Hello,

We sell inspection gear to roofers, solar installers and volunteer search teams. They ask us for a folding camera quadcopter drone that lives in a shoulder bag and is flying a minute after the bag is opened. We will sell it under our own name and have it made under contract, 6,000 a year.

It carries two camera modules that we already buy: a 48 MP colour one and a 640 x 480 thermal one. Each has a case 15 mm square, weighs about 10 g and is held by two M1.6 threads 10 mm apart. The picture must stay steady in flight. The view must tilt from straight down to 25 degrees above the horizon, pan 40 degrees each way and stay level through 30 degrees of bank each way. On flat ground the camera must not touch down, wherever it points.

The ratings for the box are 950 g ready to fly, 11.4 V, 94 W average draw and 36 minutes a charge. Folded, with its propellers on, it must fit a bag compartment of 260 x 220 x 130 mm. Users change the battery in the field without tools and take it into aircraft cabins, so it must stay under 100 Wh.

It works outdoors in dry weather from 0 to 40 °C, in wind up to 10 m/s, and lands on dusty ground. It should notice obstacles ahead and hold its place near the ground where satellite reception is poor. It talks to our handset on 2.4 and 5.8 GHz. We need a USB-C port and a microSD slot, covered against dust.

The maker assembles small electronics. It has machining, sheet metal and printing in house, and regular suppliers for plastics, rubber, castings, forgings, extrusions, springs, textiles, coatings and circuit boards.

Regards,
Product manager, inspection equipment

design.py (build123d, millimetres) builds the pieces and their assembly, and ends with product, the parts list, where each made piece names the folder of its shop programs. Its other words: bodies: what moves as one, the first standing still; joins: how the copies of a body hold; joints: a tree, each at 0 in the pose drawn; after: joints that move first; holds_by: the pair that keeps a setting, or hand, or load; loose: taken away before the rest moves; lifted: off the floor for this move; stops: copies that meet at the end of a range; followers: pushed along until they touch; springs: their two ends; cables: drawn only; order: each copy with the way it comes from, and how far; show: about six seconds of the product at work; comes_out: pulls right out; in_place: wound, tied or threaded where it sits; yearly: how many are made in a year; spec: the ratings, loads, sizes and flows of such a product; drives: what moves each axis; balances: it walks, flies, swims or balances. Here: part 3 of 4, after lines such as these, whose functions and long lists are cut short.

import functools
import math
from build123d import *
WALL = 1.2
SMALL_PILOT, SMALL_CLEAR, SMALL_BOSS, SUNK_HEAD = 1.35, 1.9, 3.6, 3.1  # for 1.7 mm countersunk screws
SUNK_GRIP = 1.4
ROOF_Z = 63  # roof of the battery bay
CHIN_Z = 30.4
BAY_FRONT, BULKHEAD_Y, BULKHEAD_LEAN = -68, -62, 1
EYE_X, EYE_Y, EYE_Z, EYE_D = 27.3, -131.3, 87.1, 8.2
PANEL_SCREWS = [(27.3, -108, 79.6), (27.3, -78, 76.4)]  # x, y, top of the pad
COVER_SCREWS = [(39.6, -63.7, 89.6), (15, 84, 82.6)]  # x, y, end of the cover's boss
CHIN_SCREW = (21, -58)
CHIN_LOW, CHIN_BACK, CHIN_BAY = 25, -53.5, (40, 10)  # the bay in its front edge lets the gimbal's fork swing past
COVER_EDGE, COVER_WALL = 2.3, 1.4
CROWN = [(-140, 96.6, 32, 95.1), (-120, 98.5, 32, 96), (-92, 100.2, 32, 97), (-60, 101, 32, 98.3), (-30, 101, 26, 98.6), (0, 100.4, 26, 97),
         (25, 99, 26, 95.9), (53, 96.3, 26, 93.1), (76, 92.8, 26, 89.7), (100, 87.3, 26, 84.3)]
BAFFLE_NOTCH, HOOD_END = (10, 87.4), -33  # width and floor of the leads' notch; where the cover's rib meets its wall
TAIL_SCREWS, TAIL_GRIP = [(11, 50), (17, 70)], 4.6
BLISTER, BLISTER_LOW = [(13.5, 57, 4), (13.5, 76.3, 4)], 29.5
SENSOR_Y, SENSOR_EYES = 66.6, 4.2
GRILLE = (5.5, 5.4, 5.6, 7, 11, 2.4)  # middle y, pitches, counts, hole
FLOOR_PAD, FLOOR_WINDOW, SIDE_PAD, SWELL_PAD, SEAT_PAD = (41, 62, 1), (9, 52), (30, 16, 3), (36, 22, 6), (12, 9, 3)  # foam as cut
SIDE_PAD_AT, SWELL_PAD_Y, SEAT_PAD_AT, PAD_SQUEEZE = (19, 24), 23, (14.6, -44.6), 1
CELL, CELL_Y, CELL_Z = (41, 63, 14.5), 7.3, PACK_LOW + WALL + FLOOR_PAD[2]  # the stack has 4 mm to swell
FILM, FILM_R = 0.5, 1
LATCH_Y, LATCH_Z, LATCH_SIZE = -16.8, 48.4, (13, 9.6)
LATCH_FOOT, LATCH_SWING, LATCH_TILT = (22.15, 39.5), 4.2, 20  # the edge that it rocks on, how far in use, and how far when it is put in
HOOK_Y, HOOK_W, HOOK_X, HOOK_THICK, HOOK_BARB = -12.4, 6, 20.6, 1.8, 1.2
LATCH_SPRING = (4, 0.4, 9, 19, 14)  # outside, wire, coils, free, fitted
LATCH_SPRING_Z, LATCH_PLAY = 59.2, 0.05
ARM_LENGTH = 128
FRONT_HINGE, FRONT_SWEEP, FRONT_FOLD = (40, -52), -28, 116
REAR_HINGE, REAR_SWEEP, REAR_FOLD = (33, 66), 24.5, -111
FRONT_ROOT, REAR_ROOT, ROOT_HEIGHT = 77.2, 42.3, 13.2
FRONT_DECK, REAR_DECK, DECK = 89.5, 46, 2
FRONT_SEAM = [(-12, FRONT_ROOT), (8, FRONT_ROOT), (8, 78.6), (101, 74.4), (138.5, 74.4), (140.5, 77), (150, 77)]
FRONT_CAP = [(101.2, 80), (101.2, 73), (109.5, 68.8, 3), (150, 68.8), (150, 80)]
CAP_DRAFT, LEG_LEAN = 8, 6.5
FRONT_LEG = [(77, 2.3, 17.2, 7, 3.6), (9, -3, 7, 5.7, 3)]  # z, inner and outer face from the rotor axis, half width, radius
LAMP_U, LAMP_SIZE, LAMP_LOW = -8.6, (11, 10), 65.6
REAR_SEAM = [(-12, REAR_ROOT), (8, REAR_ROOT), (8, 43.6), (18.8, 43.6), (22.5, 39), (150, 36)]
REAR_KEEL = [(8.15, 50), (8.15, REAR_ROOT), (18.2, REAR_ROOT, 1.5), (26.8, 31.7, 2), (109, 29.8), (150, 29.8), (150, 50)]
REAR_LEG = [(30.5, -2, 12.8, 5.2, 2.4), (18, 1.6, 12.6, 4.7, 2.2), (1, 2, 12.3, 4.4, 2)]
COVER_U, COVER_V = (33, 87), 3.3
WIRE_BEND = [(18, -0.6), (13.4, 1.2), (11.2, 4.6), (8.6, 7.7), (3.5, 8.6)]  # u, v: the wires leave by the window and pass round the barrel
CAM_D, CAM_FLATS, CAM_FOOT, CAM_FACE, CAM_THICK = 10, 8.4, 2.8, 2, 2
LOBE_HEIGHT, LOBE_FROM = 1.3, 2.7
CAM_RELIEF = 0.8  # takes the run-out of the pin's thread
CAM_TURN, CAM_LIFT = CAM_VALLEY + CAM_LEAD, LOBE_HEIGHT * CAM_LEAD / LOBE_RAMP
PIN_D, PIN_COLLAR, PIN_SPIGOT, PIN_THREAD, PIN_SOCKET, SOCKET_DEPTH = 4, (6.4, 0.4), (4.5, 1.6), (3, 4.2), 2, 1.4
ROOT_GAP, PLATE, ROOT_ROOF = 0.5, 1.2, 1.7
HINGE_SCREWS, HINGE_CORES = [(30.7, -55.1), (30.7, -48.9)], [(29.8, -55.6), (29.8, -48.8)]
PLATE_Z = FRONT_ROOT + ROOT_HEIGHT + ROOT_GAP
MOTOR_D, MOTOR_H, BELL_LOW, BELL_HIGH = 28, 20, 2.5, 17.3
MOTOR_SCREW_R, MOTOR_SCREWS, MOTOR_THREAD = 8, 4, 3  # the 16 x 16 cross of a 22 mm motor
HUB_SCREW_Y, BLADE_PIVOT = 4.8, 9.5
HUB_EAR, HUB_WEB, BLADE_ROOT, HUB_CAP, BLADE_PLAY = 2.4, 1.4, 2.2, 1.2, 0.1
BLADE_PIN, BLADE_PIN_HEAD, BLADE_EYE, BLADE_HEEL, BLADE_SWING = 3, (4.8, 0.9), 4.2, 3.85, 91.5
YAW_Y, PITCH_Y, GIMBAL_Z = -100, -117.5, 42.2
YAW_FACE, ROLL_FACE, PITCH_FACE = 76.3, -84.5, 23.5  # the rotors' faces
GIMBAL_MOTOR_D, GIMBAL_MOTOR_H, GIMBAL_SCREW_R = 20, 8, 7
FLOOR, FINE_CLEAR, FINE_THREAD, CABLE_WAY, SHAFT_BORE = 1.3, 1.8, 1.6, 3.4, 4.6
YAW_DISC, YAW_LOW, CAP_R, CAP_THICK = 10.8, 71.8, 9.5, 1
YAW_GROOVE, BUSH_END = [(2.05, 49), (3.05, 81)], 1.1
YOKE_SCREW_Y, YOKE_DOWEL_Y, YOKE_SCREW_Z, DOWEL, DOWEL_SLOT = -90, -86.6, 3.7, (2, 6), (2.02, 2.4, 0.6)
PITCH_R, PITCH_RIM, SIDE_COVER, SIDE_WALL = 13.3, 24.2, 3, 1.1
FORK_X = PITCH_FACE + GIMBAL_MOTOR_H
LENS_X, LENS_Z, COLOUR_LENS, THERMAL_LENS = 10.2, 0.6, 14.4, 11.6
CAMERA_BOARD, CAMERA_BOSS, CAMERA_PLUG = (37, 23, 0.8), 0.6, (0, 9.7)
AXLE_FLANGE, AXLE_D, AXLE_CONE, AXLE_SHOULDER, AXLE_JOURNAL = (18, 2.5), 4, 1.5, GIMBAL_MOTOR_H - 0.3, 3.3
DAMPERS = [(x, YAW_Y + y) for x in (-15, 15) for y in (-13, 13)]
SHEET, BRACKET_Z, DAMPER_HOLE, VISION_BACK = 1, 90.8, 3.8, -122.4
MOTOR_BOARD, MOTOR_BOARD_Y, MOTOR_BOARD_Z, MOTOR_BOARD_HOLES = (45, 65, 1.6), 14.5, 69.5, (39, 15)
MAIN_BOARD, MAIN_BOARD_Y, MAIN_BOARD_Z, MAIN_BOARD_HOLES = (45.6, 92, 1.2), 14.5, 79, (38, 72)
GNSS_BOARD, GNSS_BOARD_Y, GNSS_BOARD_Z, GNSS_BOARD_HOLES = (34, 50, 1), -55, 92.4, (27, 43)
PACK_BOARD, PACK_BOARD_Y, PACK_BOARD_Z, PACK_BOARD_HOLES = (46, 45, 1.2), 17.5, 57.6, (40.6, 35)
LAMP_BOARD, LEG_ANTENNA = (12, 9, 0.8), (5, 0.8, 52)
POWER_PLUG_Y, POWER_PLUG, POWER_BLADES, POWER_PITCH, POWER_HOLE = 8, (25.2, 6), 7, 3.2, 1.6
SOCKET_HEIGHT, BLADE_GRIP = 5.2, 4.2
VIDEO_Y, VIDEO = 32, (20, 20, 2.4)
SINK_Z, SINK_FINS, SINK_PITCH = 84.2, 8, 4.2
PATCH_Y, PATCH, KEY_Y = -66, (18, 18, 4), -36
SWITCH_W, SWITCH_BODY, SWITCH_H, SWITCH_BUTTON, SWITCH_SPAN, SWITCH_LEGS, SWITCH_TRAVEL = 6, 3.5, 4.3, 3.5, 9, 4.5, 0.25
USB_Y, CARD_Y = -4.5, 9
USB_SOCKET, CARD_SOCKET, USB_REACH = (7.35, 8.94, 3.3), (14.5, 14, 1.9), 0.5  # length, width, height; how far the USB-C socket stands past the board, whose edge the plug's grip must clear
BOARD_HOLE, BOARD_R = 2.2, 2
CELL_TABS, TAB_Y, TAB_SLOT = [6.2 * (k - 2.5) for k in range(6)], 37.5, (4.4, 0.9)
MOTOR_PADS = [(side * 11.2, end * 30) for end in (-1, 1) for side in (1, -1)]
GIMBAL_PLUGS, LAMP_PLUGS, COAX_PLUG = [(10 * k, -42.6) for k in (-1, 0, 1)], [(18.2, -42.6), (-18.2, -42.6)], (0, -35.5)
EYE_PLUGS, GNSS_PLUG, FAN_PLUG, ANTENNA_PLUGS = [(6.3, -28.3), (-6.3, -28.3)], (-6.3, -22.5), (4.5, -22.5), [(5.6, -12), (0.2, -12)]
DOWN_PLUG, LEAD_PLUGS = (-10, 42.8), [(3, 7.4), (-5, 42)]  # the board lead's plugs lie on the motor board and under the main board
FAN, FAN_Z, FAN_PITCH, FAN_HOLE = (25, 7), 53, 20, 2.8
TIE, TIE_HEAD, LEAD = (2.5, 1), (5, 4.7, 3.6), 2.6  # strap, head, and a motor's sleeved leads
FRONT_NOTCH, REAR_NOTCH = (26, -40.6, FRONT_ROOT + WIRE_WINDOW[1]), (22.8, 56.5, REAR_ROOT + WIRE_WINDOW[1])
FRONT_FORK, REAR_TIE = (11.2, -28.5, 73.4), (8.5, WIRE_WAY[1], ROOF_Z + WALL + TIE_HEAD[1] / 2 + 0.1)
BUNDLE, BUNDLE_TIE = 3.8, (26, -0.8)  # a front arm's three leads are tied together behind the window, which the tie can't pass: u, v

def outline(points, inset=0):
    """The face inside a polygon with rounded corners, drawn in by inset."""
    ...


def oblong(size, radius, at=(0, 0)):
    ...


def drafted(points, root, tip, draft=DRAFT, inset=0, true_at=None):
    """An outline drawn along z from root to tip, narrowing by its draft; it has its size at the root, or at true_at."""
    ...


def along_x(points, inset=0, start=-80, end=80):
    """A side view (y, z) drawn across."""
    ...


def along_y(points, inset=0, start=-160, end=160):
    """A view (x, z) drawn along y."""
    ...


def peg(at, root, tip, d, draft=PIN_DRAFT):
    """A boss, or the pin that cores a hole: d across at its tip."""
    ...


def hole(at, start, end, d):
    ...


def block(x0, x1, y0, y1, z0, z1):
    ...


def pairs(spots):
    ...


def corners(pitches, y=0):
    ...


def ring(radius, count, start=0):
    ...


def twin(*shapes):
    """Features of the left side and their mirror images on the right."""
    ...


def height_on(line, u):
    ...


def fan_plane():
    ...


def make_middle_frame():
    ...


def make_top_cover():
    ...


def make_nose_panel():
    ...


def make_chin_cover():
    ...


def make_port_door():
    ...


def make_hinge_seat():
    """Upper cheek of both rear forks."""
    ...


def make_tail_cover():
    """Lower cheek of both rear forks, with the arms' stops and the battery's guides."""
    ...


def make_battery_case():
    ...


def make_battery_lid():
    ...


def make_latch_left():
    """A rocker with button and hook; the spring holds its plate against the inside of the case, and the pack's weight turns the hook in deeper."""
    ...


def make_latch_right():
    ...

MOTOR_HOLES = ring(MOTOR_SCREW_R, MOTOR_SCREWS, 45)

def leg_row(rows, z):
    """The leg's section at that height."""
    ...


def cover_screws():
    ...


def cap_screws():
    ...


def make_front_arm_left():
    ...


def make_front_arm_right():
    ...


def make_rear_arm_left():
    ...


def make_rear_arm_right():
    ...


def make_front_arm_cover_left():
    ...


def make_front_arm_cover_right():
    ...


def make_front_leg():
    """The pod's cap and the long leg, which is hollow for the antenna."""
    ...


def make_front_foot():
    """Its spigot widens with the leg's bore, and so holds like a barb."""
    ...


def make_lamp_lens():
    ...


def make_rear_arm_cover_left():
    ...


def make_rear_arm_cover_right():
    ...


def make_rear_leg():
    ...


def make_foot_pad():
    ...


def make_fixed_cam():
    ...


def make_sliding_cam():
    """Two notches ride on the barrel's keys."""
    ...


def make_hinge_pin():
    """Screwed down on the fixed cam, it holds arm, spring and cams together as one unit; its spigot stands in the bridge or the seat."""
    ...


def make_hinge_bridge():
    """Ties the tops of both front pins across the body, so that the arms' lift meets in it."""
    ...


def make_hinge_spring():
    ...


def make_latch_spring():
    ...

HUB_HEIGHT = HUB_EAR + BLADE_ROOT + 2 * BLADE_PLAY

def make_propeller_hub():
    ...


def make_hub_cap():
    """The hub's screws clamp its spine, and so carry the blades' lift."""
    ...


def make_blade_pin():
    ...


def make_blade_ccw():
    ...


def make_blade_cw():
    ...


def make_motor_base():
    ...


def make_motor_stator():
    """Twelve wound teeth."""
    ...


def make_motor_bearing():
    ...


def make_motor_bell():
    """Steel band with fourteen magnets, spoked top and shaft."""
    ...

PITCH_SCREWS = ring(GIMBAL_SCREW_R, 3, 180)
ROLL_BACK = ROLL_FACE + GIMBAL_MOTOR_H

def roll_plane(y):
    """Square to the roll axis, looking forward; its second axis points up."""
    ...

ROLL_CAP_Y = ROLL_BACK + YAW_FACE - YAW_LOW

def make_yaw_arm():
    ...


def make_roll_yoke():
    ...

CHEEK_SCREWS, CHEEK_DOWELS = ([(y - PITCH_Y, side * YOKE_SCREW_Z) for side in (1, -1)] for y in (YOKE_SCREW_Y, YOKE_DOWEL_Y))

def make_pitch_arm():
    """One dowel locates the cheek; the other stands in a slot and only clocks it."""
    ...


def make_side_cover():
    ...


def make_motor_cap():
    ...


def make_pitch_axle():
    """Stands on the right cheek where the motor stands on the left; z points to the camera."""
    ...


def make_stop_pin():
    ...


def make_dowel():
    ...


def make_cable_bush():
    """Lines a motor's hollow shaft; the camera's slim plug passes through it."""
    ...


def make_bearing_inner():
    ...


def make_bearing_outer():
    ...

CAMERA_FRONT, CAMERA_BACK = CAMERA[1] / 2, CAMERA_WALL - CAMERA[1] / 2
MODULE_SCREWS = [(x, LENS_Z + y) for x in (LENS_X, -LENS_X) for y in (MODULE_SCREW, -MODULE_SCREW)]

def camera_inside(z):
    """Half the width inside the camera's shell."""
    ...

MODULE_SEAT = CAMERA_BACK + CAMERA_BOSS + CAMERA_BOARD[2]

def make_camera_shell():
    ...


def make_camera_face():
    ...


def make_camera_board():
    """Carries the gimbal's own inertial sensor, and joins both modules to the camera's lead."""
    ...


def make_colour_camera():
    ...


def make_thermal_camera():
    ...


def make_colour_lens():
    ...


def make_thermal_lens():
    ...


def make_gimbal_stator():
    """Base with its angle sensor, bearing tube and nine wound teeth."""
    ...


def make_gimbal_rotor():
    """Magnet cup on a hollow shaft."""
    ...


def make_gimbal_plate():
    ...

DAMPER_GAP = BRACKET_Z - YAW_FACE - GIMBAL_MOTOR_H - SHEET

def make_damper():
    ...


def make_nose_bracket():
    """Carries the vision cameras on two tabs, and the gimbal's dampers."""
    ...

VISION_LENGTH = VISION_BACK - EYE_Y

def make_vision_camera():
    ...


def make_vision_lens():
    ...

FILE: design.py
# ---------------------------------------------------------------- boards and electrics

def board(size, holes=None):
    with BuildPart() as bare:
        with BuildSketch():
            RectangleRounded(size[0], size[1], BOARD_R)
            if holes:
                with GridLocations(*holes, 2, 2):
                    Circle(BOARD_HOLE / 2, mode=Mode.SUBTRACT)
        extrude(amount=size[2])
    return bare.part


def make_motor_board():
    with BuildPart() as bare:
        add(board(MOTOR_BOARD, MOTOR_BOARD_HOLES))
        with Locations((0, POWER_PLUG_Y - MOTOR_BOARD_Y, MOTOR_BOARD[2])), GridLocations(POWER_PITCH, 0, POWER_BLADES, 1):
            Hole(POWER_HOLE / 2)
    return bare.part


def make_main_board():
    return board(MAIN_BOARD, MAIN_BOARD_HOLES)


def make_satellite_board():
    return board(GNSS_BOARD, GNSS_BOARD_HOLES)


def make_battery_board():
    return board(PACK_BOARD, PACK_BOARD_HOLES)


def make_lamp_board():
    return board(LAMP_BOARD)


def make_heat_sink():
    """A finned plate on four feet; the main board's screws hold both."""
    foot, feet = MAIN_BOARD_Z + MAIN_BOARD[2], corners(MAIN_BOARD_HOLES, MAIN_BOARD_Y)
    with BuildPart() as sink:
        add(drafted(oblong((MAIN_BOARD_HOLES[0] + 6.4, MAIN_BOARD_HOLES[1] + 6.4), 3.2, (0, MAIN_BOARD_Y)), SINK_Z, SINK_Z + WALL, 3))
        add([peg(p, SINK_Z, foot, 5, 3) for p in feet])
        add([drafted(oblong((1.7, 34), 0.8, ((k - (SINK_FINS - 1) / 2) * SINK_PITCH, VIDEO_Y - 4)), SINK_Z + WALL, SINK_Z + 6, 3) for k in range(SINK_FINS)])
        fillet([e for wire in sink.faces().filter_by_position(Axis.Z, SINK_Z + WALL - 0.01, SINK_Z + WALL + 0.01)[0].inner_wires() for e in wire.edges()], 0.5)
        add([drafted(oblong((28, 45), 3, (0, -16)), SINK_Z + 3, SINK_Z - 1, 8), *(peg(p, SINK_Z + 3, foot - 1, 2.5, 2) for p in feet)], mode=Mode.SUBTRACT)
    return sink.part


def slab(size, radius=0.8):
    with BuildPart() as part:
        with BuildSketch():
            RectangleRounded(size[0], size[1], radius)
        extrude(amount=size[2])
    return part.part


def make_video_module():
    return slab(VIDEO)


def make_usb_socket():
    """Steel shell round a tongue; its mouth is at x = 0."""
    length, width, height = USB_SOCKET
    shell = oblong((width, height), 1.2, (0, height / 2))
    with BuildPart() as socket:
        add(along_x(shell, 0, -length, 0))
        add(along_x(shell, 0.3, 1 - length, 1), mode=Mode.SUBTRACT)
        add(block(0.5 - length, -0.6, -3.35, 3.35, height / 2 - 0.35, height / 2 + 0.35))
    return socket.part


def make_card_socket():
    """The card's slot opens at x = 0."""
    length, width, height = CARD_SOCKET
    with BuildPart() as socket:
        add(block(-length, 0, -width / 2, width / 2, 0, height))
        add(block(0.6 - length, 1, -5.6, 5.6, 0.5, 1.5), mode=Mode.SUBTRACT)
    return socket.part


def make_thermal_pad():
    """2 mm as sold, squeezed by a fifth."""
    return slab((VIDEO[0] - 2, VIDEO[1] - 2, SINK_Z - MAIN_BOARD_Z - MAIN_BOARD[2] - VIDEO[2]))


def make_patch_antenna():
    return slab(PATCH, 2)


def make_leg_antenna():
    return slab(LEG_ANTENNA, 0.2)


def make_cell():
    with BuildPart() as cell:
        Box(*CELL, align=(Align.CENTER, Align.CENTER, Align.MIN))
        fillet(cell.edges().filter_by(Axis.Y), 1.5)
    return cell.part


def make_cell_shield():
    """Insulates the cells from the pack's board."""
    return slab((*CELL[:2], FILM), FILM_R)


FLOOR_WINDOWS = [oblong(FLOOR_WINDOW, 2, p) for p in pairs([(1.5 * GRILLE[1], 0)])]


def make_floor_pad():
    """Beds the cells; its windows lie over the cooling holes."""
    with BuildPart() as pad:
        add(slab(FLOOR_PAD, FILM_R))
        add([drafted(window, -1, 2, 0) for window in FLOOR_WINDOWS], mode=Mode.SUBTRACT)
    return pad.part


def make_side_pad():
    return slab(SIDE_PAD, FILM_R)


def make_swell_pad():
    """Holds the stack down, and gives way as it swells."""
    return slab(SWELL_PAD, FILM_R)


def make_seat_pad():
    return slab(SEAT_PAD, FILM_R)


def power_blades(thick, width, z0, z1):
    return [block(x - thick / 2, x + thick / 2, -width / 2, width / 2, z0, z1) for x in (POWER_PITCH * (k - (POWER_BLADES - 1) / 2) for k in range(POWER_BLADES))]


def make_power_plug():
    """Hangs under the motor board."""
    mouth = PACK_BOARD_Z + PACK_BOARD[2] + SOCKET_HEIGHT - MOTOR_BOARD_Z
    with BuildPart() as plug:
        add(drafted(oblong(POWER_PLUG, 0.6), 0, mouth + 0.5, 0))
        add(power_blades(0.8, 4, -1, mouth - BLADE_GRIP))
    return plug.part


def make_power_socket():
    """Its spring contacts float in slots with a lead-in."""
    with BuildPart() as socket:
        add(drafted(oblong(POWER_PLUG, 0.6), 0, SOCKET_HEIGHT, 0))
        add(power_blades(0.8, 4.8, 0.6, SOCKET_HEIGHT), mode=Mode.SUBTRACT)
        chamfer([e for wire in socket.faces().sort_by(Axis.Z)[-1].inner_wires() for e in wire.edges()], 0.45)
    return socket.part


def make_switch_body():
    side = SWITCH_W / 2
    leg = [(side - 0.3, 1), (side - 0.3, 1.3), (side + 0.7, 1.3), (side + 0.7, 0.3), (SWITCH_SPAN / 2, 0.3), (SWITCH_SPAN / 2, 0), (side + 0.4, 0), (side + 0.4, 1)]
    with BuildPart() as body:
        add([block(-side, side, -side, side, 0, SWITCH_BODY - 0.4), block(0.15 - side, side - 0.15, 0.15 - side, side - 0.15, 1, SWITCH_BODY)])
        add([hole(p, SWITCH_BODY, SWITCH_BODY + 0.2, 0.84) for p in corners((4.56, 4.56))])  # rivets of its steel cover
        add(hole((0, 0), SWITCH_BODY - 1.3, SWITCH_H, SWITCH_BUTTON + 0.2), mode=Mode.SUBTRACT)
        add(twin(*(along_y(leg, 0, y - 0.35, y + 0.35) for y in (-SWITCH_LEGS / 2, SWITCH_LEGS / 2))))
    return body.part


def make_switch_button():
    with BuildPart() as button:
        add(hole((0, 0), SWITCH_BODY - 0.8, SWITCH_H, SWITCH_BUTTON))
        chamfer(button.faces().sort_by(Axis.Z)[-1].edges(), 0.15)
    return button.part


KEY_Z = GNSS_BOARD_Z + GNSS_BOARD[2] + SWITCH_H
KEY_ROOF = CROWN[4][1] - COVER_WALL - KEY_Z - 0.4


def make_power_key():
    """A silicone key; its skirt keeps it under the top cover."""
    with BuildPart() as key:
        with BuildSketch(Plane.XZ):
            add(outline([(0, 0), (1.6, 0), (1.8, KEY_ROOF - 1), (6, KEY_ROOF - 1), (6, KEY_ROOF), (3.5, KEY_ROOF), (3.4, KEY_ROOF + 2.2, 0.6), (0, KEY_ROOF + 2.2)]))
        revolve(axis=Axis.Z)
    return key.part


def make_down_sensor():
    """Optical flow camera and infrared range finder."""
    with BuildPart() as sensor:
        add(drafted(oblong((17, 11), 2), 0, 4.5, 0))
        add([hole(p, 0, -1, 5) for p in pairs([(SENSOR_EYES, 0)])])
    return sensor.part


def make_fan_frame():
    with BuildPart() as frame:
        with BuildSketch():
            RectangleRounded(FAN[0], FAN[0], 2)
            Circle(FAN[0] / 2 - 1.2, mode=Mode.SUBTRACT)
            with GridLocations(FAN_PITCH, FAN_PITCH, 2, 2):
                Circle(FAN_HOLE / 2, mode=Mode.SUBTRACT)
        extrude(amount=FAN[1])
        with BuildSketch():
            Circle(6)
            with PolarLocations(8.5, 3, 90):
                Rectangle(7, 1.6)
        extrude(amount=1.2)
        add(hole((0, 0), 1, 4.5, 2))
    return frame.part


def make_fan_rotor():
    with BuildPart() as rotor:
        add(hole((0, 0), 1.4, FAN[1] - 0.5, 12))
        with Locations(*[Rot(0, 0, 360 / 7 * k) * Pos(8, 0, 4) * Rot(40, 0, 0) for k in range(7)]):
            Box(5.4, 5.6, 0.6)
        add(hole((0, 0), 1, 4.6, 2.06), mode=Mode.SUBTRACT)
    return rotor.part


def cable_tie(d):
    """Drawn round a lead that runs along y; its head points down."""
    r, (width, thick) = d / 2, TIE
    with BuildPart() as tie:
        with BuildSketch(Plane.XZ):
            Circle(r + thick)
            Circle(r, mode=Mode.SUBTRACT)
        extrude(amount=width / 2, both=True)
        add(drafted(oblong(TIE_HEAD[:2], 1, (-thick, 0)), -r - 0.2, -r - 0.2 - TIE_HEAD[2], 0))
    return tie.part


def make_cable_tie():
    return cable_tie(LEAD)


def make_bundle_tie():
    return cable_tie(BUNDLE)


def screw(d, length, head, height, point, sunk=False):
    """Cross-recessed; the shank points to -z."""
    top = [(head / 2, 0), (head / 2, -0.15), (d / 2, -0.15 - (head - d) / 2)] if sunk else [(0.33 * head, height), (head / 2, 0.5 * height), (head / 2, 0), (d / 2, 0)]
    with BuildPart() as part:
        with BuildSketch(Plane.XZ):
            add(outline([(0, top[0][1]), *top, (d / 2, point - length), (d / 2 - min(point, 0.4 * d), -length), (0, -length)]))
        revolve(axis=Axis.Z)
        with BuildSketch(Plane.XY.offset(top[0][1])):
            Rectangle(0.5 * head, 0.4)
            Rectangle(0.4, 0.5 * head)
        extrude(amount=-0.6, mode=Mode.SUBTRACT)
    return part.part


def make_board_screw():
    return screw(2, 6, 3.8, 1.66, 1.6)


def make_long_screw():
    return screw(2, 12, 3.8, 1.66, 1.6)


def make_shell_screw():
    return screw(1.7, 6, SUNK_HEAD, 0, 0.5, sunk=True)


def make_motor_screw():
    return screw(MOTOR_THREAD, 5, 5.6, 2.4, 0.36)


def make_hub_screw():
    return screw(2, 5, 4, 1.6, 0.24)


def make_gimbal_screw():
    return screw(1.6, 3, 3.2, 1.3, 0.19)


def make_fork_screw():
    return screw(1.6, 5, 3.2, 1.3, 0.19)


# ---------------------------------------------------------------- places

ARM_NAMES = ["front left", "front right", "rear left", "rear right"]
ARM_SIDES = [1, -1, 1, -1]
ARM_HINGES = [(side * x, y) for (x, y), side in zip([FRONT_HINGE] * 2 + [REAR_HINGE] * 2, ARM_SIDES)]
ARM_ANGLES = [FRONT_SWEEP, 180 - FRONT_SWEEP, REAR_SWEEP, 180 - REAR_SWEEP]
ARM_FOLDS = [FRONT_FOLD, -FRONT_FOLD, REAR_FOLD, -REAR_FOLD]
ARM_ROOTS = [FRONT_ROOT] * 2 + [REAR_ROOT] * 2
ARM_DECKS = [FRONT_DECK] * 2 + [REAR_DECK] * 2
SPINS = [-1, 1, 1, -1]  # anticlockwise from above is positive
ROTOR_ANGLES = [36, 58, 50, 45]
ARMS = [Pos(*hinge) * Rot(0, 0, angle) for hinge, angle in zip(ARM_HINGES, ARM_ANGLES)]
ROOTS = [place * Pos(0, 0, z) for place, z in zip(ARMS, ARM_ROOTS)]
MOTORS = [place * Pos(ARM_LENGTH, 0, z) for place, z in zip(ARMS, ARM_DECKS)]
BELLS = [Pos(place.position) * Rot(0, 0, angle) for place, angle in zip(MOTORS, ROTOR_ANGLES)]
HUBS = [place * Pos(0, 0, MOTOR_H) for place in BELLS]
PIVOTS = [[hub * Rot(0, 0, turn) * Pos(BLADE_PIVOT, 0, HUB_EAR + BLADE_PLAY + BLADE_ROOT / 2) for turn in (0, 180)] for hub in HUBS]
UP = Rot(180, 0, 0)  # a screw that goes in from below
YAW_MOTOR = Location(Plane((0, YAW_Y, YAW_FACE + GIMBAL_MOTOR_H), x_dir=(0, -1, 0), z_dir=(0, 0, -1)))
ROLL_MOTOR = Location(Plane((0, ROLL_BACK, GIMBAL_Z), x_dir=(0, 0, -1), z_dir=(0, -1, 0)))
PITCH_MOTOR = Location(Plane((FORK_X, PITCH_Y, GIMBAL_Z), x_dir=(0, -1, 0), z_dir=(-1, 0, 0)))
GIMBAL_MOTORS = [YAW_MOTOR, ROLL_MOTOR, PITCH_MOTOR]
CHEEKS = [Location(Plane((side * FORK_X, PITCH_Y, GIMBAL_Z), x_dir=(0, 1, 0), z_dir=(side, 0, 0))) for side in (1, -1)]
SIGHT = Location(roll_plane(PITCH_Y))
IDLER = Location(Plane((-FORK_X, PITCH_Y, GIMBAL_Z), x_dir=(0, 1, 0), z_dir=(1, 0, 0)))
EYES = [Location(Plane((x, VISION_BACK, EYE_Z), x_dir=(1, 0, 0), z_dir=(0, -1, 0))) for x in (EYE_X, -EYE_X)]
FAN_PLACE = Location(fan_plane()) * Pos(0, 0, -WALL - FAN[1])
MAIN_TOP, GNSS_TOP, LAMP_Z = MAIN_BOARD_Z + MAIN_BOARD[2], GNSS_BOARD_Z + GNSS_BOARD[2], FRONT_CAP[2][1] + SUNK_GRIP + 1

LEG_WALL = Vector(FRONT_LEG[0][1] - FRONT_LEG[1][1], 0, FRONT_LEG[0][0] - FRONT_LEG[1][0])
ANTENNA = Location(Plane((ARM_LENGTH + leg_row(FRONT_LEG, 15)[1] + WALL, 0, 15), x_dir=(0, 1, 0), z_dir=LEG_WALL)) * Pos(0, -LEG_ANTENNA[1] / 2)
GIMBAL_HOLES = ring(GIMBAL_SCREW_R, 3)
SIDE_PADS = [*(Plane((side * CELL[0] / 2, *SIDE_PAD_AT), x_dir=(0, 1, 0), z_dir=(side, 0, 0)) for side in (1, -1)), Plane((0, CELL_Y - CELL[1] / 2, SIDE_PAD_AT[1]), x_dir=(1, 0, 0), z_dir=(0, -1, 0))]

if __name__ == "__main__":
    board_screw, shell_screw, motor_screw, gimbal_screw, fork_screw = make_board_screw(), make_shell_screw(), make_motor_screw(), make_gimbal_screw(), make_fork_screw()
    long_screw, hub_screw, cable_bush, tie, bundle_tie, dowel = make_long_screw(), make_hub_screw(), make_cable_bush(), make_cable_tie(), make_bundle_tie(), make_dowel()
    front_leg, front_foot, rear_leg, foot_pad, lamp_lens, lamp_board, leg_antenna = make_front_leg(), make_front_foot(), make_rear_leg(), make_foot_pad(), make_lamp_lens(), make_lamp_board(), make_leg_antenna()
    fixed_cam, sliding_cam, hinge_spring, hinge_pin = make_fixed_cam(), make_sliding_cam(), make_hinge_spring(), make_hinge_pin()
    motor_base, motor_stator, motor_bearing, motor_bell = make_motor_base(), make_motor_stator(), make_motor_bearing(), make_motor_bell()
    hub, hub_cap, rivet, blade_cw, blade_ccw = make_propeller_hub(), make_hub_cap(), make_blade_pin(), make_blade_cw(), make_blade_ccw()
    gimbal_stator, gimbal_rotor, pitch_arm, side_cover, motor_cap, damper = make_gimbal_stator(), make_gimbal_rotor(), make_pitch_arm(), make_side_cover(), make_motor_cap(), make_damper()
    vision_camera, vision_lens, cell, side_pad, seat_pad = make_vision_camera(), make_vision_lens(), make_cell(), make_side_pad(), make_seat_pad()
    assembly = Compound(children=[
        Location() * make_middle_frame(),  # Middle frame-1
        Location() * make_top_cover(),  # Top cover-1
        Location() * make_nose_panel(),  # Nose panel-1
        Location() * make_chin_cover(),  # Chin cover-1
        Location() * make_port_door(),  # Port door-1
        Location() * make_hinge_seat(),  # Hinge seat-1
        Location() * make_tail_cover(),  # Tail cover-1
        Location() * make_battery_case(),  # Battery case-1
        Location() * make_battery_lid(),  # Battery lid-1
        Location() * make_latch_left(),  # Latch left-1
        Location() * make_latch_right(),  # Latch right-1
        Location((-LATCH_SPRING[4] / 2, HOOK_Y, LATCH_SPRING_Z), (0, 90, 0)) * make_latch_spring(),  # Latch spring-1
        *[Location((0, CELL_Y, CELL_Z + k * CELL[2])) * cell for k in range(3)],  # Cell
        Location((0, CELL_Y, CELL_Z + 3 * CELL[2])) * make_cell_shield(),  # Cell shield-1
        Location((0, CELL_Y, CELL_Z - FLOOR_PAD[2])) * make_floor_pad(),  # Floor pad-1
        *[Location(plane) * side_pad for plane in SIDE_PADS],  # Side pad
        Location((0, SWELL_PAD_Y, CELL_Z + 3 * CELL[2] + FILM)) * make_swell_pad(),  # Swell pad-1
        *[Location((*p, CHIN_Z + PAD_SQUEEZE - SEAT_PAD[2])) * seat_pad for p in pairs([SEAT_PAD_AT])],  # Seat pad
        Location((0, PACK_BOARD_Y, PACK_BOARD_Z)) * make_battery_board(),  # Battery board-1
        Location((0, POWER_PLUG_Y, PACK_BOARD_Z + PACK_BOARD[2])) * make_power_socket(),  # Power socket-1
        ARMS[0] * make_front_arm_left(),  # Front arm left-1
        ARMS[1] * make_front_arm_right(),  # Front arm right-1
        ARMS[2] * make_rear_arm_left(),  # Rear arm left-1
        ARMS[3] * make_rear_arm_right(),  # Rear arm right-1
        ARMS[0] * make_front_arm_cover_left(),  # Front arm cover left-1
        ARMS[1] * make_front_arm_cover_right(),  # Front arm cover right-1
        ARMS[2] * make_rear_arm_cover_left(),  # Rear arm cover left-1
        ARMS[3] * make_rear_arm_cover_right(),  # Rear arm cover right-1
        *[place * front_leg for place in ARMS[:2]],  # Front leg
        *[place * front_foot for place in ARMS[:2]],  # Front foot
        *[place * ANTENNA * leg_antenna for place in ARMS[:2]],  # Leg antenna
        *[place * Pos(ARM_LENGTH + LAMP_U, 0) * lamp_lens for place in ARMS[:2]],  # Lamp lens
        *[place * Pos(ARM_LENGTH + LAMP_U, 0, LAMP_Z + LAMP_BOARD[2]) * UP * lamp_board for place in ARMS[:2]],  # Lamp board
        *[place * rear_leg for place in ARMS[2:]],  # Rear leg
        *[place * Pos(ARM_LENGTH + sum(REAR_LEG[-1][1:3]) / 2, 0) * foot_pad for place in ARMS[2:]],  # Foot pad
        *[place * Rot(0, 0, -math.copysign(CAM_TURN, fold)) * fixed_cam for place, fold in zip(ROOTS, ARM_FOLDS)],  # Fixed cam
        *[place * Pos(0, 0, CAM_FACE + CAM_LIFT) * sliding_cam for place in ROOTS],  # Sliding cam
        *[place * Pos(0, 0, CAM_FACE + CAM_LIFT + CAM_THICK) * hinge_spring for place in ROOTS],  # Hinge spring
        *[place * Pos(0, 0, ROOT_HEIGHT + ROOT_GAP) * hinge_pin for place in ROOTS],  # Hinge pin
        Location((0, 0, PLATE_Z)) * make_hinge_bridge(),  # Hinge bridge-1
        *[place * motor_base for place in MOTORS],  # Motor base
        *[place * motor_stator for place in MOTORS],  # Motor stator
        *[place * Pos(0, 0, z) * motor_bearing for place in MOTORS for z in (0, 11)],  # Motor bearing
        *[place * motor_bell for place in BELLS],  # Motor bell
        *[place * hub for place in HUBS],  # Propeller hub
        *[place * Pos(0, 0, HUB_HEIGHT) * hub_cap for place in HUBS],  # Hub cap
        *[place * Pos(*p, HUB_HEIGHT + HUB_CAP) * rivet for place in HUBS for p in pairs([(BLADE_PIVOT, 0)])],  # Blade pin
        *[place * blade_cw for places, spin in zip(PIVOTS, SPINS) if spin < 0 for place in places],  # Blade CW
        *[place * blade_ccw for places, spin in zip(PIVOTS, SPINS) if spin > 0 for place in places],  # Blade CCW
        Location() * make_nose_bracket(),  # Nose bracket-1
        *[Location((*p, BRACKET_Z - DAMPER_GAP)) * damper for p in DAMPERS],  # Damper
        Location((0, YAW_Y, YAW_FACE + GIMBAL_MOTOR_H)) * make_gimbal_plate(),  # Gimbal plate-1
        *[place * gimbal_stator for place in GIMBAL_MOTORS],  # Gimbal stator
        *[place * gimbal_rotor for place in GIMBAL_MOTORS],  # Gimbal rotor
        *[place * Pos(0, 0, -BUSH_END) * cable_bush for place in GIMBAL_MOTORS],  # Cable bush
        Location() * make_yaw_arm(),  # Yaw arm-1
        Location((0, YAW_Y, YAW_LOW)) * motor_cap,  # Motor cap-1
        Location(roll_plane(ROLL_CAP_Y)) * motor_cap,  # Motor cap-2
        Location(roll_plane(ROLL_FACE)) * make_roll_yoke(),  # Roll yoke-1
        *[place * pitch_arm for place in CHEEKS],  # Pitch arm
        *[place * Pos(0, 0, FLOOR) * side_cover for place in CHEEKS],  # Side cover
        IDLER * make_pitch_axle(),  # Pitch axle-1
        IDLER * Pos(0, GIMBAL_SCREW_R, -FLOOR) * make_stop_pin(),  # Stop pin-1
        *[place * Pos(*spot, FLOOR - DOWEL[1]) * dowel for spot in CHEEK_DOWELS for place in CHEEKS],  # Dowel
        IDLER * Pos(0, 0, AXLE_SHOULDER) * make_bearing_inner(),  # Bearing inner ring-1
        IDLER * Pos(0, 0, AXLE_SHOULDER) * make_bearing_outer(),  # Bearing outer ring-1
        SIGHT * make_camera_shell(),  # Camera shell-1
        SIGHT * Pos(0, 0, CAMERA_FRONT - 1.3) * make_camera_face(),  # Camera face-1
        SIGHT * Pos(0, 0, CAMERA_BACK + CAMERA_BOSS) * make_camera_board(),  # Camera board-1
        SIGHT * Pos(LENS_X, LENS_Z, MODULE_SEAT) * make_colour_camera(),  # Colour camera-1
        SIGHT * Pos(-LENS_X, LENS_Z, MODULE_SEAT) * make_thermal_camera(),  # Thermal camera-1
        SIGHT * Pos(LENS_X, LENS_Z, CAMERA_FRONT - 2.6) * make_colour_lens(),  # Colour lens-1
        SIGHT * Pos(-LENS_X, LENS_Z, CAMERA_FRONT - 2.6) * make_thermal_lens(),  # Thermal lens-1
        *[place * vision_camera for place in EYES],  # Vision camera
        *[place * Pos(0, 0, VISION_LENGTH - 1) * vision_lens for place in EYES],  # Vision lens
        Location((0, SENSOR_Y, BLISTER_LOW + WALL)) * make_down_sensor(),  # Down sensor-1
        FAN_PLACE * make_fan_frame(),  # Fan frame-1
        FAN_PLACE * make_fan_rotor(),  # Fan rotor-1
        Location((0, MOTOR_BOARD_Y, MOTOR_BOARD_Z)) * make_motor_board(),  # Motor board-1
        Location((0, POWER_PLUG_Y, MOTOR_BOARD_Z)) * make_power_plug(),  # Power plug-1
        Location((0, MAIN_BOARD_Y, MAIN_BOARD_Z)) * make_main_board(),  # Main board-1
        Location((0, VIDEO_Y, MAIN_TOP)) * make_video_module(),  # Video module-1
        Location((MAIN_BOARD[0] / 2 + USB_REACH, USB_Y, MAIN_TOP)) * make_usb_socket(),  # USB socket-1
        Location((MAIN_BOARD[0] / 2, CARD_Y, MAIN_TOP)) * make_card_socket(),  # Card socket-1
        Location((0, VIDEO_Y, MAIN_TOP + VIDEO[2])) * make_thermal_pad(),  # Thermal pad-1
        Location() * make_heat_sink(),  # Heat sink-1
        Location((0, GNSS_BOARD_Y, GNSS_BOARD_Z)) * make_satellite_board(),  # Satellite board-1
        Location((0, PATCH_Y, GNSS_TOP)) * make_patch_antenna(),  # Patch antenna-1
        Location((0, KEY_Y, GNSS_TOP)) * make_switch_body(),  # Switch body-1
        Location((0, KEY_Y, GNSS_TOP)) * make_switch_button(),  # Switch button-1
        Location((0, KEY_Y, KEY_Z)) * make_power_key(),  # Power key-1
        *[Location((x, y + 3.1, z)) * tie for x, y, z in pairs([FRONT_FORK])],  # Cable tie
        *[Location(p, (90, 0, 0)) * tie for p in pairs([REAR_TIE])],  # Cable tie
        *[place * Pos(BUNDLE_TIE[0], side * BUNDLE_TIE[1], FRONT_NOTCH[2]) * Rot(0, 0, -90 * side) * bundle_tie for place, side in zip(ARMS[:2], ARM_SIDES)],  # Bundle tie
        *[Location((*p, MOTOR_BOARD_Z + MOTOR_BOARD[2])) * board_screw for p in corners(MOTOR_BOARD_HOLES, MOTOR_BOARD_Y)],  # Board screw
        *[Location((*p, GNSS_BOARD_Z)) * UP * board_screw for p in corners(GNSS_BOARD_HOLES, GNSS_BOARD_Y)],  # Board screw
        *[Location((*p[:2], BRACKET_Z + SHEET)) * board_screw for p in pairs(PANEL_SCREWS)],  # Board screw
        *[Location((*p, PLATE_Z + PLATE)) * board_screw for p in pairs(HINGE_SCREWS)],  # Board screw
        *[Location((*p[:2], p[2] - WALL)) * UP * board_screw for p in pairs(COVER_SCREWS)],  # Board screw
        *[Location((*p, ROOF_Z - TAIL_GRIP)) * UP * long_screw for p in pairs(TAIL_SCREWS)],  # Long screw
        *[Location((*p, SINK_Z + WALL)) * long_screw for p in corners(MAIN_BOARD_HOLES, MAIN_BOARD_Y)],  # Long screw
        *[place * Pos(u, side * v, height_on(seam, u) - SUNK_GRIP + 0.05) * UP * shell_screw for place, side, seam in zip(ARMS, ARM_SIDES, [FRONT_SEAM] * 2 + [REAR_SEAM] * 2) for u, v in cover_screws()],  # Shell screw
        *[place * Pos(*p, z) * UP * shell_screw for place, z in zip(ARMS, [FRONT_CAP[2][1]] * 2 + [REAR_KEEL[4][1]] * 2) for p in cap_screws()],  # Shell screw
        *[Location((*p[:2], p[2] - SUNK_GRIP)) * UP * shell_screw for p in pairs(PANEL_SCREWS)],  # Shell screw
        *[Location((*p, CHIN_LOW)) * UP * shell_screw for p in pairs([CHIN_SCREW])],  # Shell screw
        *[place * Pos(*p, -DECK) * UP * motor_screw for place in MOTORS for p in MOTOR_HOLES],  # Motor screw
        *[place * Pos(0, y, HUB_EAR) * hub_screw for place in HUBS for y in (HUB_SCREW_Y, -HUB_SCREW_Y)],  # Hub screw
        *[place * Pos(*p, -grip) * UP * gimbal_screw for place, grip in zip(GIMBAL_MOTORS, (SHEET, FLOOR, FLOOR)) for p in GIMBAL_HOLES],  # Gimbal screw
        *[place * Pos(*p, GIMBAL_MOTOR_H + FLOOR) * gimbal_screw for place in GIMBAL_MOTORS[:2] for p in GIMBAL_HOLES],  # Gimbal screw
        *[CHEEKS[1] * Pos(*p, FLOOR) * gimbal_screw for p in PITCH_SCREWS],  # Gimbal screw
        *[PITCH_MOTOR * Pos(*p, FORK_X - camera_inside(p[0] - 1.6)) * fork_screw for p in GIMBAL_HOLES],  # Fork screw
        *[place * Pos(*p, FLOOR) * fork_screw for place in CHEEKS for p in CHEEK_SCREWS],  # Fork screw
        *[SIGHT * Pos(*p, -CAMERA_FRONT) * UP * fork_screw for p in MODULE_SCREWS],  # Fork screw
    ])


# ---------------------------------------------------------------- product

def names(piece, first, last=None):
    return [f"{piece}-{k}" for k in range(first, (last or first) + 1)]


def spot(place, *local):
    return [round(v, 3) for v in (place * Pos(*local)).position]


def made(name, material, finish, **more):
    return {name: {"folder": name.lower().replace(" ", "_"), "material": material, "finish": finish, **more}}


def bought(name, what, finish, material, grams, **more):
    return {name: {"bought": what, "finish": finish, "material": material, "grams": grams, **more}}


def tapped(spots, d, pitch, z0, z1):
    return [{"male": False, "d": d, "pitch": pitch, "from": [*p, z0], "to": [*p, z1]} for p in spots]


def put(copies, way=(0, 0, 1), travel=30, **more):
    return {"put": [copies] if isinstance(copies, str) else copies, "from": list(way), "travel": travel, **more}


def cable(d, finish, *legs):
    """legs: (body, place, points); each point takes its heading from its neighbours on the same body."""
    through = []
    for body, place, points in legs:
        stops = [Vector(*spot(place, *p)) for p in points]
        headings = [(stops[min(k + 1, len(stops) - 1)] - stops[max(k - 1, 0)]).normalized() for k in range(len(stops))]
        through += [[body, list(p), [round(v, 3) for v in way]] for p, way in zip(stops, headings)]
    return {"d": d, "finish": finish, "through": through}


def flipped(points, x=1, y=1):
    return [(p[0] * x, p[1] * y, p[2]) for p in points]


GREY, BLACK, GREY_PAINT = "#55575a plastic", "#1c1d1f plastic", "#55575a paint"
MOTOR = "brushless outrunner motor 2208, 920 KV, 8 A, shaft 3"
GIMBAL_MOTOR = "brushless gimbal motor 1603, hollow shaft, with magnetic encoder and 6-core lead, 5 V 0.6 A"
COLOUR_CAMERA, THERMAL_CAMERA = "camera module 48 MP, 1/1.3 inch, 5 V 1.5 W", "thermal camera module 640 x 480, 5 V 0.8 W"
VISION_CAMERA, COOLING_FAN = "vision camera module, global shutter, 3.3 V 0.2 W", "axial fan with brushless motor, 25 x 25 x 7, 5 V 0.5 W"
SWITCH = "tactile switch 6 x 6 x 4.3, surface mount, 1.6 N"
DOWN, HERE = (0, 0, -1), Location()
ARM_PIECES = ["Front arm left-1", "Front arm right-1", "Rear arm left-1", "Rear arm right-1"]
ARM_COVERS = ["Front arm cover left-1", "Front arm cover right-1", "Rear arm cover left-1", "Rear arm cover right-1"]
ARM_LEGS = ["Front leg-1", "Front leg-2", "Rear leg-1", "Rear leg-2"]
BLADES = [names("Blade CW", 1, 2), names("Blade CCW", 1, 2), names("Blade CCW", 3, 4), names("Blade CW", 3, 4)]
LATCHES = [("left", 1), ("right", -1)]
YOKE_PINS = names("Dowel", 1, 4)
SPLAY = 27  # the folded rear blades stand this far off the body


def arm_parts(k):
    extras = [f"{n}-{k + 1}" for n in ("Front foot", "Leg antenna", "Lamp lens", "Lamp board", "Bundle tie")] if k < 2 else [f"Foot pad-{k - 1}"]
    return [ARM_PIECES[k], ARM_COVERS[k], ARM_LEGS[k], *extras, f"Hinge spring-{k + 1}", f"Motor base-{k + 1}", f"Motor stator-{k + 1}", *names("Motor bearing", 2 * k + 1, 2 * k + 2),
            *names("Motor screw", 4 * k + 1, 4 * k + 4), *names("Shell screw", 3 * k + 1, 3 * k + 3), *names("Shell screw", 2 * k + 13, 2 * k + 14)]


def blades_stowed(k):
    """Rotor and blades, turned so that both blades trail along the arm."""
    heading = ARM_ANGLES[k] + 180 - ARM_SIDES[k] * SPLAY * (k > 1)
    return {f"{ARM_NAMES[k]} rotor": (heading - 90 - ROTOR_ANGLES[k] + 180) % 360 - 180, f"{ARM_NAMES[k]} blade 1": 89, f"{ARM_NAMES[k]} blade 2": -89}


def arm_joints(k):
    """The blades are stowed first, then the rear arms fold, then the front arms."""
    name, at = ARM_NAMES[k], spot(ROOTS[k], 0, 0, 0)
    first = blades_stowed(k) if k > 1 else {**blades_stowed(k + 2), f"{ARM_NAMES[k + 2]} fold": ARM_FOLDS[k + 2]}
    return [{"name": f"{name} fold", "type": "hinge", "on": "frame", "moves": f"{name} arm", "at": at, "axis": [0, 0, 1], "range": sorted((0, ARM_FOLDS[k])), "after": first, "lifted": True,
             "holds_by": [f"Sliding cam-{k + 1}", f"Fixed cam-{k + 1}"]},
            {"name": f"{name} detent", "type": "slide", "on": f"{name} arm", "moves": f"{name} cam", "at": at, "axis": [0, 0, 1], "range": [-CAM_LIFT, LOBE_HEIGHT]},
            {"name": f"{name} rotor", "type": "hinge", "on": f"{name} arm", "moves": f"{name} rotor", "at": spot(MOTORS[k], 0, 0, 0), "axis": [0, 0, 1]},
            *({"name": f"{name} blade {j + 1}", "type": "hinge", "on": f"{name} rotor", "moves": f"{name} blade {j + 1}", "at": spot(PIVOTS[k][j], 0, 0, 0), "axis": [0, 0, 1],
               "range": [-BLADE_SWING, BLADE_SWING], "holds_by": "load"} for j in (0, 1))]


def arm_steps(k):
    n = k + 1
    motor = [f"Motor base-{n}", f"Motor stator-{n}", *names("Motor bearing", 2 * k + 1, 2 * k + 2), f"Motor bell-{n}"]
    lean = spot(Rot(0, 0, ARM_ANGLES[k]) * Rot(0, LEG_LEAN, 0), 0, 0, 1)
    leg = [put(f"Front foot-{n}", [-v for v in lean], 12), put(f"Leg antenna-{n}", lean, 70), put(f"Lamp lens-{n}", travel=15), put(f"Lamp board-{n}", travel=15)] if k < 2 else [put(f"Foot pad-{k - 1}", DOWN, 5)]
    return [{"group": f"{ARM_NAMES[k]} leg", "steps": [{"put": [ARM_LEGS[k]]}, *leg]},
            {"group": f"{ARM_NAMES[k]} arm", "steps": [{"put": [ARM_PIECES[k]]}, put(motor), put(names("Motor screw", 4 * k + 1, 4 * k + 4), DOWN),
                                                       put(f"@{ARM_NAMES[k]} leg", DOWN, 20), put(names("Shell screw", 2 * k + 13, 2 * k + 14), DOWN, 12),
                                                       *([{"put": [f"Bundle tie-{n}"], "in_place": "tied"}] if k < 2 else []), put(ARM_COVERS[k], DOWN, 15), put(names("Shell screw", 3 * k + 1, 3 * k + 3), DOWN, 20),
                                                       put(f"Hinge spring-{n}", DOWN, 15), put(f"Sliding cam-{n}", DOWN, 10), put(f"Fixed cam-{n}", DOWN, 10), put(f"Hinge pin-{n}", travel=20)]}]


def propeller(k):
    return {"group": f"{ARM_NAMES[k]} propeller", "steps": [{"put": [f"Propeller hub-{k + 1}"]}, put(BLADES[k], travel=10), put(f"Hub cap-{k + 1}", travel=10), put(names("Blade pin", 2 * k + 1, 2 * k + 2), travel=10)]}


def latch_pivot(sign):
    return {"at": [sign * LATCH_FOOT[0], LATCH_Y, LATCH_FOOT[1]], "axis": [0, -sign, 0]}


def gimbal_motor(n):
    return [f"Gimbal stator-{n}", f"Gimbal rotor-{n}"]


def on_main(plug, height, aft=0):
    return plug[0], MAIN_BOARD_Y + plug[1] + aft, MAIN_TOP + height


def into_plug(plug):
    """The last bend of a lead that comes from the front into an upright plug."""
    return [on_main(plug, 8.8, -4.6), on_main(plug, 7.6, -1.3), on_main(plug, 4.4)]


def onto_pads(k):
    x, y = MOTOR_PADS[k]
    return [(x, MOTOR_BOARD_Y + y + math.copysign(reach, y), MOTOR_BOARD_Z + MOTOR_BOARD[2] + rise) for reach, rise in ((4.5, 2.5), (0, 0.8))]


def front_arm_cables(k):
    """Motor leads, antenna lead and lamp wires; they cross the hinge as one bundle."""
    side, tip, (x, y, z), (fork_x, fork_y, fork_z) = ARM_SIDES[k], ARM_LENGTH, FRONT_NOTCH, FRONT_FORK

    def run(d, finish, aside, rise, arm, frame, end):
        arm = [*arm, *((u + 0.7 * aside, v + 0.8 * aside, z + rise) for u, v in [(COVER_U[0], -0.9), BUNDLE_TIE, *WIRE_BEND])]
        frame = [(x + 2, y + aside, z + rise), (x - 2, y + aside, z + rise), *frame]
        return cable(d, finish, (f"{ARM_NAMES[k]} arm", ARMS[k], flipped(arm, y=side)), ("frame", HERE, [*flipped(frame, x=side), *end]))

    loop = [(18.5, -43, 84), (15, -49, 81), (12.6, -52, 74.5), (11.6, -48.5, 68.6), (11.2, -41.5, 68.8), (fork_x, fork_y - 4, fork_z), (fork_x, fork_y, fork_z), (fork_x, fork_y + 5, fork_z)]
    return [run(LEAD, "black rubber", 0, 0.6, [(tip - 9, 0, 90.5), (tip - 9.3, 0, 88.5), (tip - 18, 0, 81.5), (87, 0, 82.5)], loop, onto_pads(k)),
            run(1.1, "grey rubber", 0.6, -1.2, [(tip + 3.2, 0, 66.8), (tip + 4.8, 0, 71.5), (tip + 1, 0, 76), (tip - 18, 0, 77.5), (87, 0, 79.6)],
                [(18.5, -38.5, 84), (15, -32, 87), (13, -20, 87.5), (12.6, -9, 86.5)], [(ANTENNA_PLUGS[k][0] + 4 * side, -1.5, 83.5), on_main(ANTENNA_PLUGS[k], 1.6)]),
            run(1, "red rubber", -0.6, -1.2, [(tip - 12, 0, 72.2), (tip - 17, 0, 75), (87, 0, 78)],
                [(20.6, -44, 81.6), (20.5, -50.5, 82), (20, -53, 87), (19.4, -47, 90)], into_plug(LAMP_PLUGS[k]))]


def rear_arm_cable(k):
    side, tip, (x, y, z), (tie_x, tie_y, tie_z) = ARM_SIDES[k], ARM_LENGTH, REAR_NOTCH, REAR_TIE
    arm = [(tip - 9, 0, 47), (tip - 9.2, 0, 44.4), (tip - 18, 0, 38.5), (100, 0, 40), (87, 0, 42.5), (COVER_U[0], -0.3, 48.5), *((u, -v, z) for u, v in WIRE_BEND)]
    frame = [(x + 2, y, z), (x - 2, y, z), (14, 57, 47.5), (8, 60.5, 48.5), (6.8, 64.5, 54), (tie_x, tie_y, ROOF_Z - 2), (tie_x, tie_y, tie_z - 2), (tie_x, tie_y, tie_z + 1), (8.8, 64.6, 71.2), (10, 58.5, 73.2)]
    return cable(LEAD, "black rubber", (f"{ARM_NAMES[k]} arm", ARMS[k], flipped(arm, y=side)), ("frame", HERE, [*flipped(frame, x=side), *onto_pads(k)]))


def gimbal_cable(d, finish, plug, lane, end):
    """A motor's lead ends in its stator. Those that go further lie side by side in the hollow shafts, and twist there as the axes turn."""
    plate, high, outlet = YAW_FACE + GIMBAL_MOTOR_H + SHEET, BAFFLE_NOTCH[1] + 1.4, GIMBAL_SCREW_R
    start = [on_main(plug, 1.6, -1), on_main(plug, 3.4, -4), (2.4, -29.5, 87.4)] if end == "camera" else reversed(into_plug(plug))
    frame = [*start, (plug[0] / 4 + lane, -46, high), (lane, BULKHEAD_Y + 5, high), (lane, BULKHEAD_Y - 3, high)]
    if end == "yaw":
        return cable(d, finish, ("frame", HERE, [*frame, (lane, -82, high), (lane, YAW_Y + outlet + 3, high - 0.4), (0, YAW_Y + outlet, plate + 0.6), (0, YAW_Y + outlet, plate - 2)]))
    shaft = (0.8 * lane, YAW_Y - 0.55 * abs(lane))
    frame += [*((lane, YAW_Y + y, z) for y, z in ((16, high), (9, high + 1.4), (4, high + 1.8), (0.5, high))), (*shaft, plate), (*shaft, plate - 3)]
    arm = [(*shaft, 80), (*shaft, 77.4), (lane, shaft[1] + 1.3, 74.5), *((lane, YAW_Y + y, z) for y, z in ((4.5, 73.8), (8, 74.2), (11.5, 74.5), (15, 73.9), (17.8, 69), (22.6, 58.6), (25.5, 54.8)))]
    if end == "roll":
        return cable(d, finish, ("frame", HERE, frame), ("yaw arm", HERE, [*arm, (lane, ROLL_BACK + 2.3, GIMBAL_Z + outlet + 2.4), (-0.4, ROLL_BACK + 1.3, GIMBAL_Z + outlet + 0.2), (0, ROLL_BACK - 1, GIMBAL_Z + outlet)]))
    aside, cheek = lane - 0.6, FORK_X + FLOOR + (SIDE_COVER - SIDE_WALL) / 2
    arm += [(lane, ROLL_BACK + 2.45, 51), *((aside, ROLL_BACK + y, GIMBAL_Z + z) for y, z in ((2.45, 4.6), (1.9, 1.8), (-0.4, 0.1), (-3, 0)))]
    yoke = [(x, y, GIMBAL_Z - aside) for x, y in ((0, ROLL_FACE + 2), (0.1, ROLL_FACE - 0.5), (1.8, ROLL_FACE - 3.7), (6, YOKE_SCREW_Y + 0.4), (FORK_X - 8, YOKE_SCREW_Y + 0.4), (FORK_X - 2, YOKE_SCREW_Y + 0.4),
                                                 (FORK_X + 1.2, YOKE_SCREW_Y - 0.9), (cheek, YOKE_SCREW_Y - 4.5), (cheek, YOKE_SCREW_Y - 9), (cheek, PITCH_Y + outlet + 4))]
    if end == "pitch":
        return cable(d, finish, ("frame", HERE, frame), ("yaw arm", HERE, arm), ("roll yoke", HERE, [*yoke, (cheek - 0.6, PITCH_Y + outlet + 0.4, GIMBAL_Z - aside / 2), (FORK_X - 1, PITCH_Y + outlet, GIMBAL_Z)]))
    yoke += [(x, PITCH_Y + y, GIMBAL_Z - aside) for x, y in ((cheek, 4.5), (cheek - 0.4, 1.3), (FORK_X - 0.6, -0.3), (FORK_X - 3.5, -0.2))]
    camera = [(25, 0, 0), (22, 0.3, 0.2), (19.4, 3, 1), (18.9, 7.6, 1), (15.8, 10.6, -1), (7, 10.6, -6.5), (*CAMERA_PLUG, MODULE_SEAT + 1.6)]
    return cable(d, finish, ("frame", HERE, frame), ("yaw arm", HERE, arm), ("roll yoke", HERE, yoke), ("camera", SIGHT, camera))


def cell_tab(x, z):
    rear = CELL_Y + CELL[1] / 2
    return cable(0.4, "nickel", ("battery", HERE, [(x, rear - 0.2, z), (x, rear + 0.6, z + 1.5), (x, rear + 0.8, z + 4), (x, rear + 0.8, PACK_BOARD_Z - 2.9), (x, rear - 0.2, PACK_BOARD_Z - 1.2), (x, TAB_Y, PACK_BOARD_Z)]))

# Rails and what hangs on them
#   pack 11.4 V, 32 A peak: cells > tabs > battery board (40 A fuse, protection and main switch, balancing, thermistor) > blade contacts > motor board
#   motor board: a bridge of six transistors for each rotor motor, held to 8 A by its shunt (three 22 AWG PTFE leads in one sleeve); 3 A fuse > board lead, 1.9 A > main board
#   flight 5 V, 1.5 A of 3: video module, fan, and 3.3 V, 0.6 A for controller, inertial sensor, barometer, vision cameras, downward sensor, satellite board and microSD card (0.2 A)
#   gimbal 5 V, 2.3 A of 3: three drivers held to 0.6 A (a 6-core lead to each motor and its encoder), camera board with its inertial sensor and both cameras (coaxial bundle), lamps
#   The power key carries no load: it wakes the pack's monitor, which closes the main switch. A long press opens it again, and every rail is dead.
#   There is no stop button: the controller disarms the bridges on command or on loss of the radio link (coaxial leads to the leg antennas).
CABLES = [
    *front_arm_cables(0), *front_arm_cables(1), rear_arm_cable(2), rear_arm_cable(3),
    *(gimbal_cable(1.2, "orange plastic", plug, lane, end) for plug, lane, end in zip(GIMBAL_PLUGS, (-2.7, -1.4, 1.4), ("yaw", "roll", "pitch"))),
    gimbal_cable(1.6, "black rubber", COAX_PLUG, 0, "camera"),
    *(cable(1, "white rubber", ("frame", HERE, [*flipped([(24.1, -124.6, 86), (21.8, -123.4, 86), (21, -120, 86.2), (21.5, -113, 87), (21.8, -88, 87), (15, -76, 88), (4.2, -66, 88.8), (4.2, -58, 88.8), (7.5, -46, 87.2), (7.5, -32, 87.2)], x=side), *into_plug(plug)]))
      for side, plug in zip((1, -1), EYE_PLUGS)),
    # the satellite board's lead lies in a loop, so that it can be plugged in with the cover held aside
    # its plug and socket have one way more than the vision cameras', so that they can't be swapped
    *(cable(1.4, finish, ("frame", Pos(x, 0, x), [(0, -31, GNSS_BOARD_Z - 1.5), (0, -25, 92), (3, -14, 94), (11.5, -3, 94), (10, 9, 94), (-1, 13, 94), (-12, 9, 94), (-12.5, -1, 93.4), on_main(GNSS_PLUG, 9.5, 1),
                                                  on_main(GNSS_PLUG, 4.4 - x)])) for x, finish in ((0.7, "white rubber"), (-0.7, "black rubber"))),
    # the fan's two wires end in a three-way JST SH plug, which doesn't fit the lamps' two-way sockets
    cable(1.2, "red rubber", ("frame", HERE, [(4, -55, 65.5), (4, -54, 70), (4.6, -40, 82), (4.6, -30, 87), (3, -20, 90), *into_plug(FAN_PLUG)])),
    cable(1.5, "white rubber", ("frame", HERE, [(0, SENSOR_Y, BLISTER_LOW + WALL + 4.5), (0, 68, 50), (-1, 69, 64), (-5, 72, 73), (-9, 70.5, 79.5), on_main(DOWN_PLUG, 1.5, 8), on_main(DOWN_PLUG, 1.5, 3)])),
    cable(1.8, "white rubber", ("frame", HERE, [(LEAD_PLUGS[0][0], MOTOR_BOARD_Y + LEAD_PLUGS[0][1] + 2.6, 73.2), (3.5, 40, 73.2), (4.6, 58, 72.5), (3.6, 66, 74.5), (-2, 67.4, 76.4), on_main(LEAD_PLUGS[1], -3.3, 7), on_main(LEAD_PLUGS[1], -3.3, 2.6)])),
    *(cell_tab(x, CELL_Z + (k // 2 + 0.5) * CELL[2]) for k, x in enumerate(CELL_TABS)),
]

FOLDED = {f"{name} fold": fold for name, fold in zip(ARM_NAMES, ARM_FOLDS)}
STOWED = {joint: value for k in range(4) for joint, value in blades_stowed(k).items()}


def spinning(turns):
    return {f"{name} rotor": 360 * turns * spin for name, spin in zip(ARM_NAMES, SPINS)}


product = {
    "name": "Folding camera quadcopter drone",
    "yearly": 6000,
    "balances": True,
    "pieces": {
        **{k: v for name in ("Top cover", "Nose panel", "Chin cover", "Battery case", "Front leg", "Rear leg", "Side cover", "Motor cap") for k, v in made(name, "PC-ABS", GREY).items()},
        **{k: v for name in ("Middle frame", "Hinge seat", "Tail cover", *(n[:-2] for n in ARM_PIECES + ARM_COVERS)) for k, v in made(name, "PA6-GF30", GREY).items()},
        **{k: v for name in ("Propeller hub", "Hub cap", "Blade CW", "Blade CCW") for k, v in made(name, "PA6-GF30", "#3c3e41 plastic").items()},
        **{k: v for name in ("Yaw arm", "Pitch arm", "Camera shell") for k, v in made(name, "aluminium A380", GREY_PAINT).items()},
        **{k: v for name in ("Motor board", "Main board", "Satellite board", "Battery board", "Camera board", "Lamp board") for k, v in made(name, "FR4", "green").items()},
        **made("Roll yoke", "aluminium A380", GREY_PAINT, threads=[{"male": False, "d": FINE_THREAD, "pitch": 0.35, "from": [side * FORK_X, y, ROLL_FACE - YOKE_SCREW_Y], "to": [side * (FORK_X - 5), y, ROLL_FACE - YOKE_SCREW_Y]}
                                                                   for side in (1, -1) for y in (YOKE_SCREW_Z, -YOKE_SCREW_Z)]),
        **made("Pitch axle", "aluminium 6061-T6", "aluminium", threads=tapped(PITCH_SCREWS, FINE_THREAD, 0.35, 0, 2.5)),
        **made("Heat sink", "aluminium A380", "aluminium"), **made("Cell shield", "PC V0", BLACK),
        **made("Camera face", "PC-ABS", "#2e2f31 plastic"), **made("Battery lid", "PC-ABS", GREY),
        **{k: v for name in ("Floor pad", "Side pad", "Swell pad", "Seat pad") for k, v in made(name, "foam", "black rubber").items()},
        **made("Port door", "TPU", GREY), **made("Front foot", "TPU", GREY), **made("Foot pad", "rubber EPDM", "dark grey rubber"), **made("Power key", "silicone", "dark grey rubber"),
        **made("Latch left", "acetal (POM)", GREY), **made("Latch right", "acetal (POM)", GREY), **made("Lamp lens", "PC", "#c9ccd0 plastic"),
        **made("Latch spring", "stainless steel 304", "stainless steel"), **made("Hinge spring", "spring steel", "steel"),
        **made("Fixed cam", "alloy steel 42CrMo4", "blackened steel", threads=tapped([(0, 0)], PIN_THREAD[0], 0.5, -CAM_FOOT, CAM_FACE - CAM_RELIEF)),
        **made("Sliding cam", "alloy steel 42CrMo4", "blackened steel"),
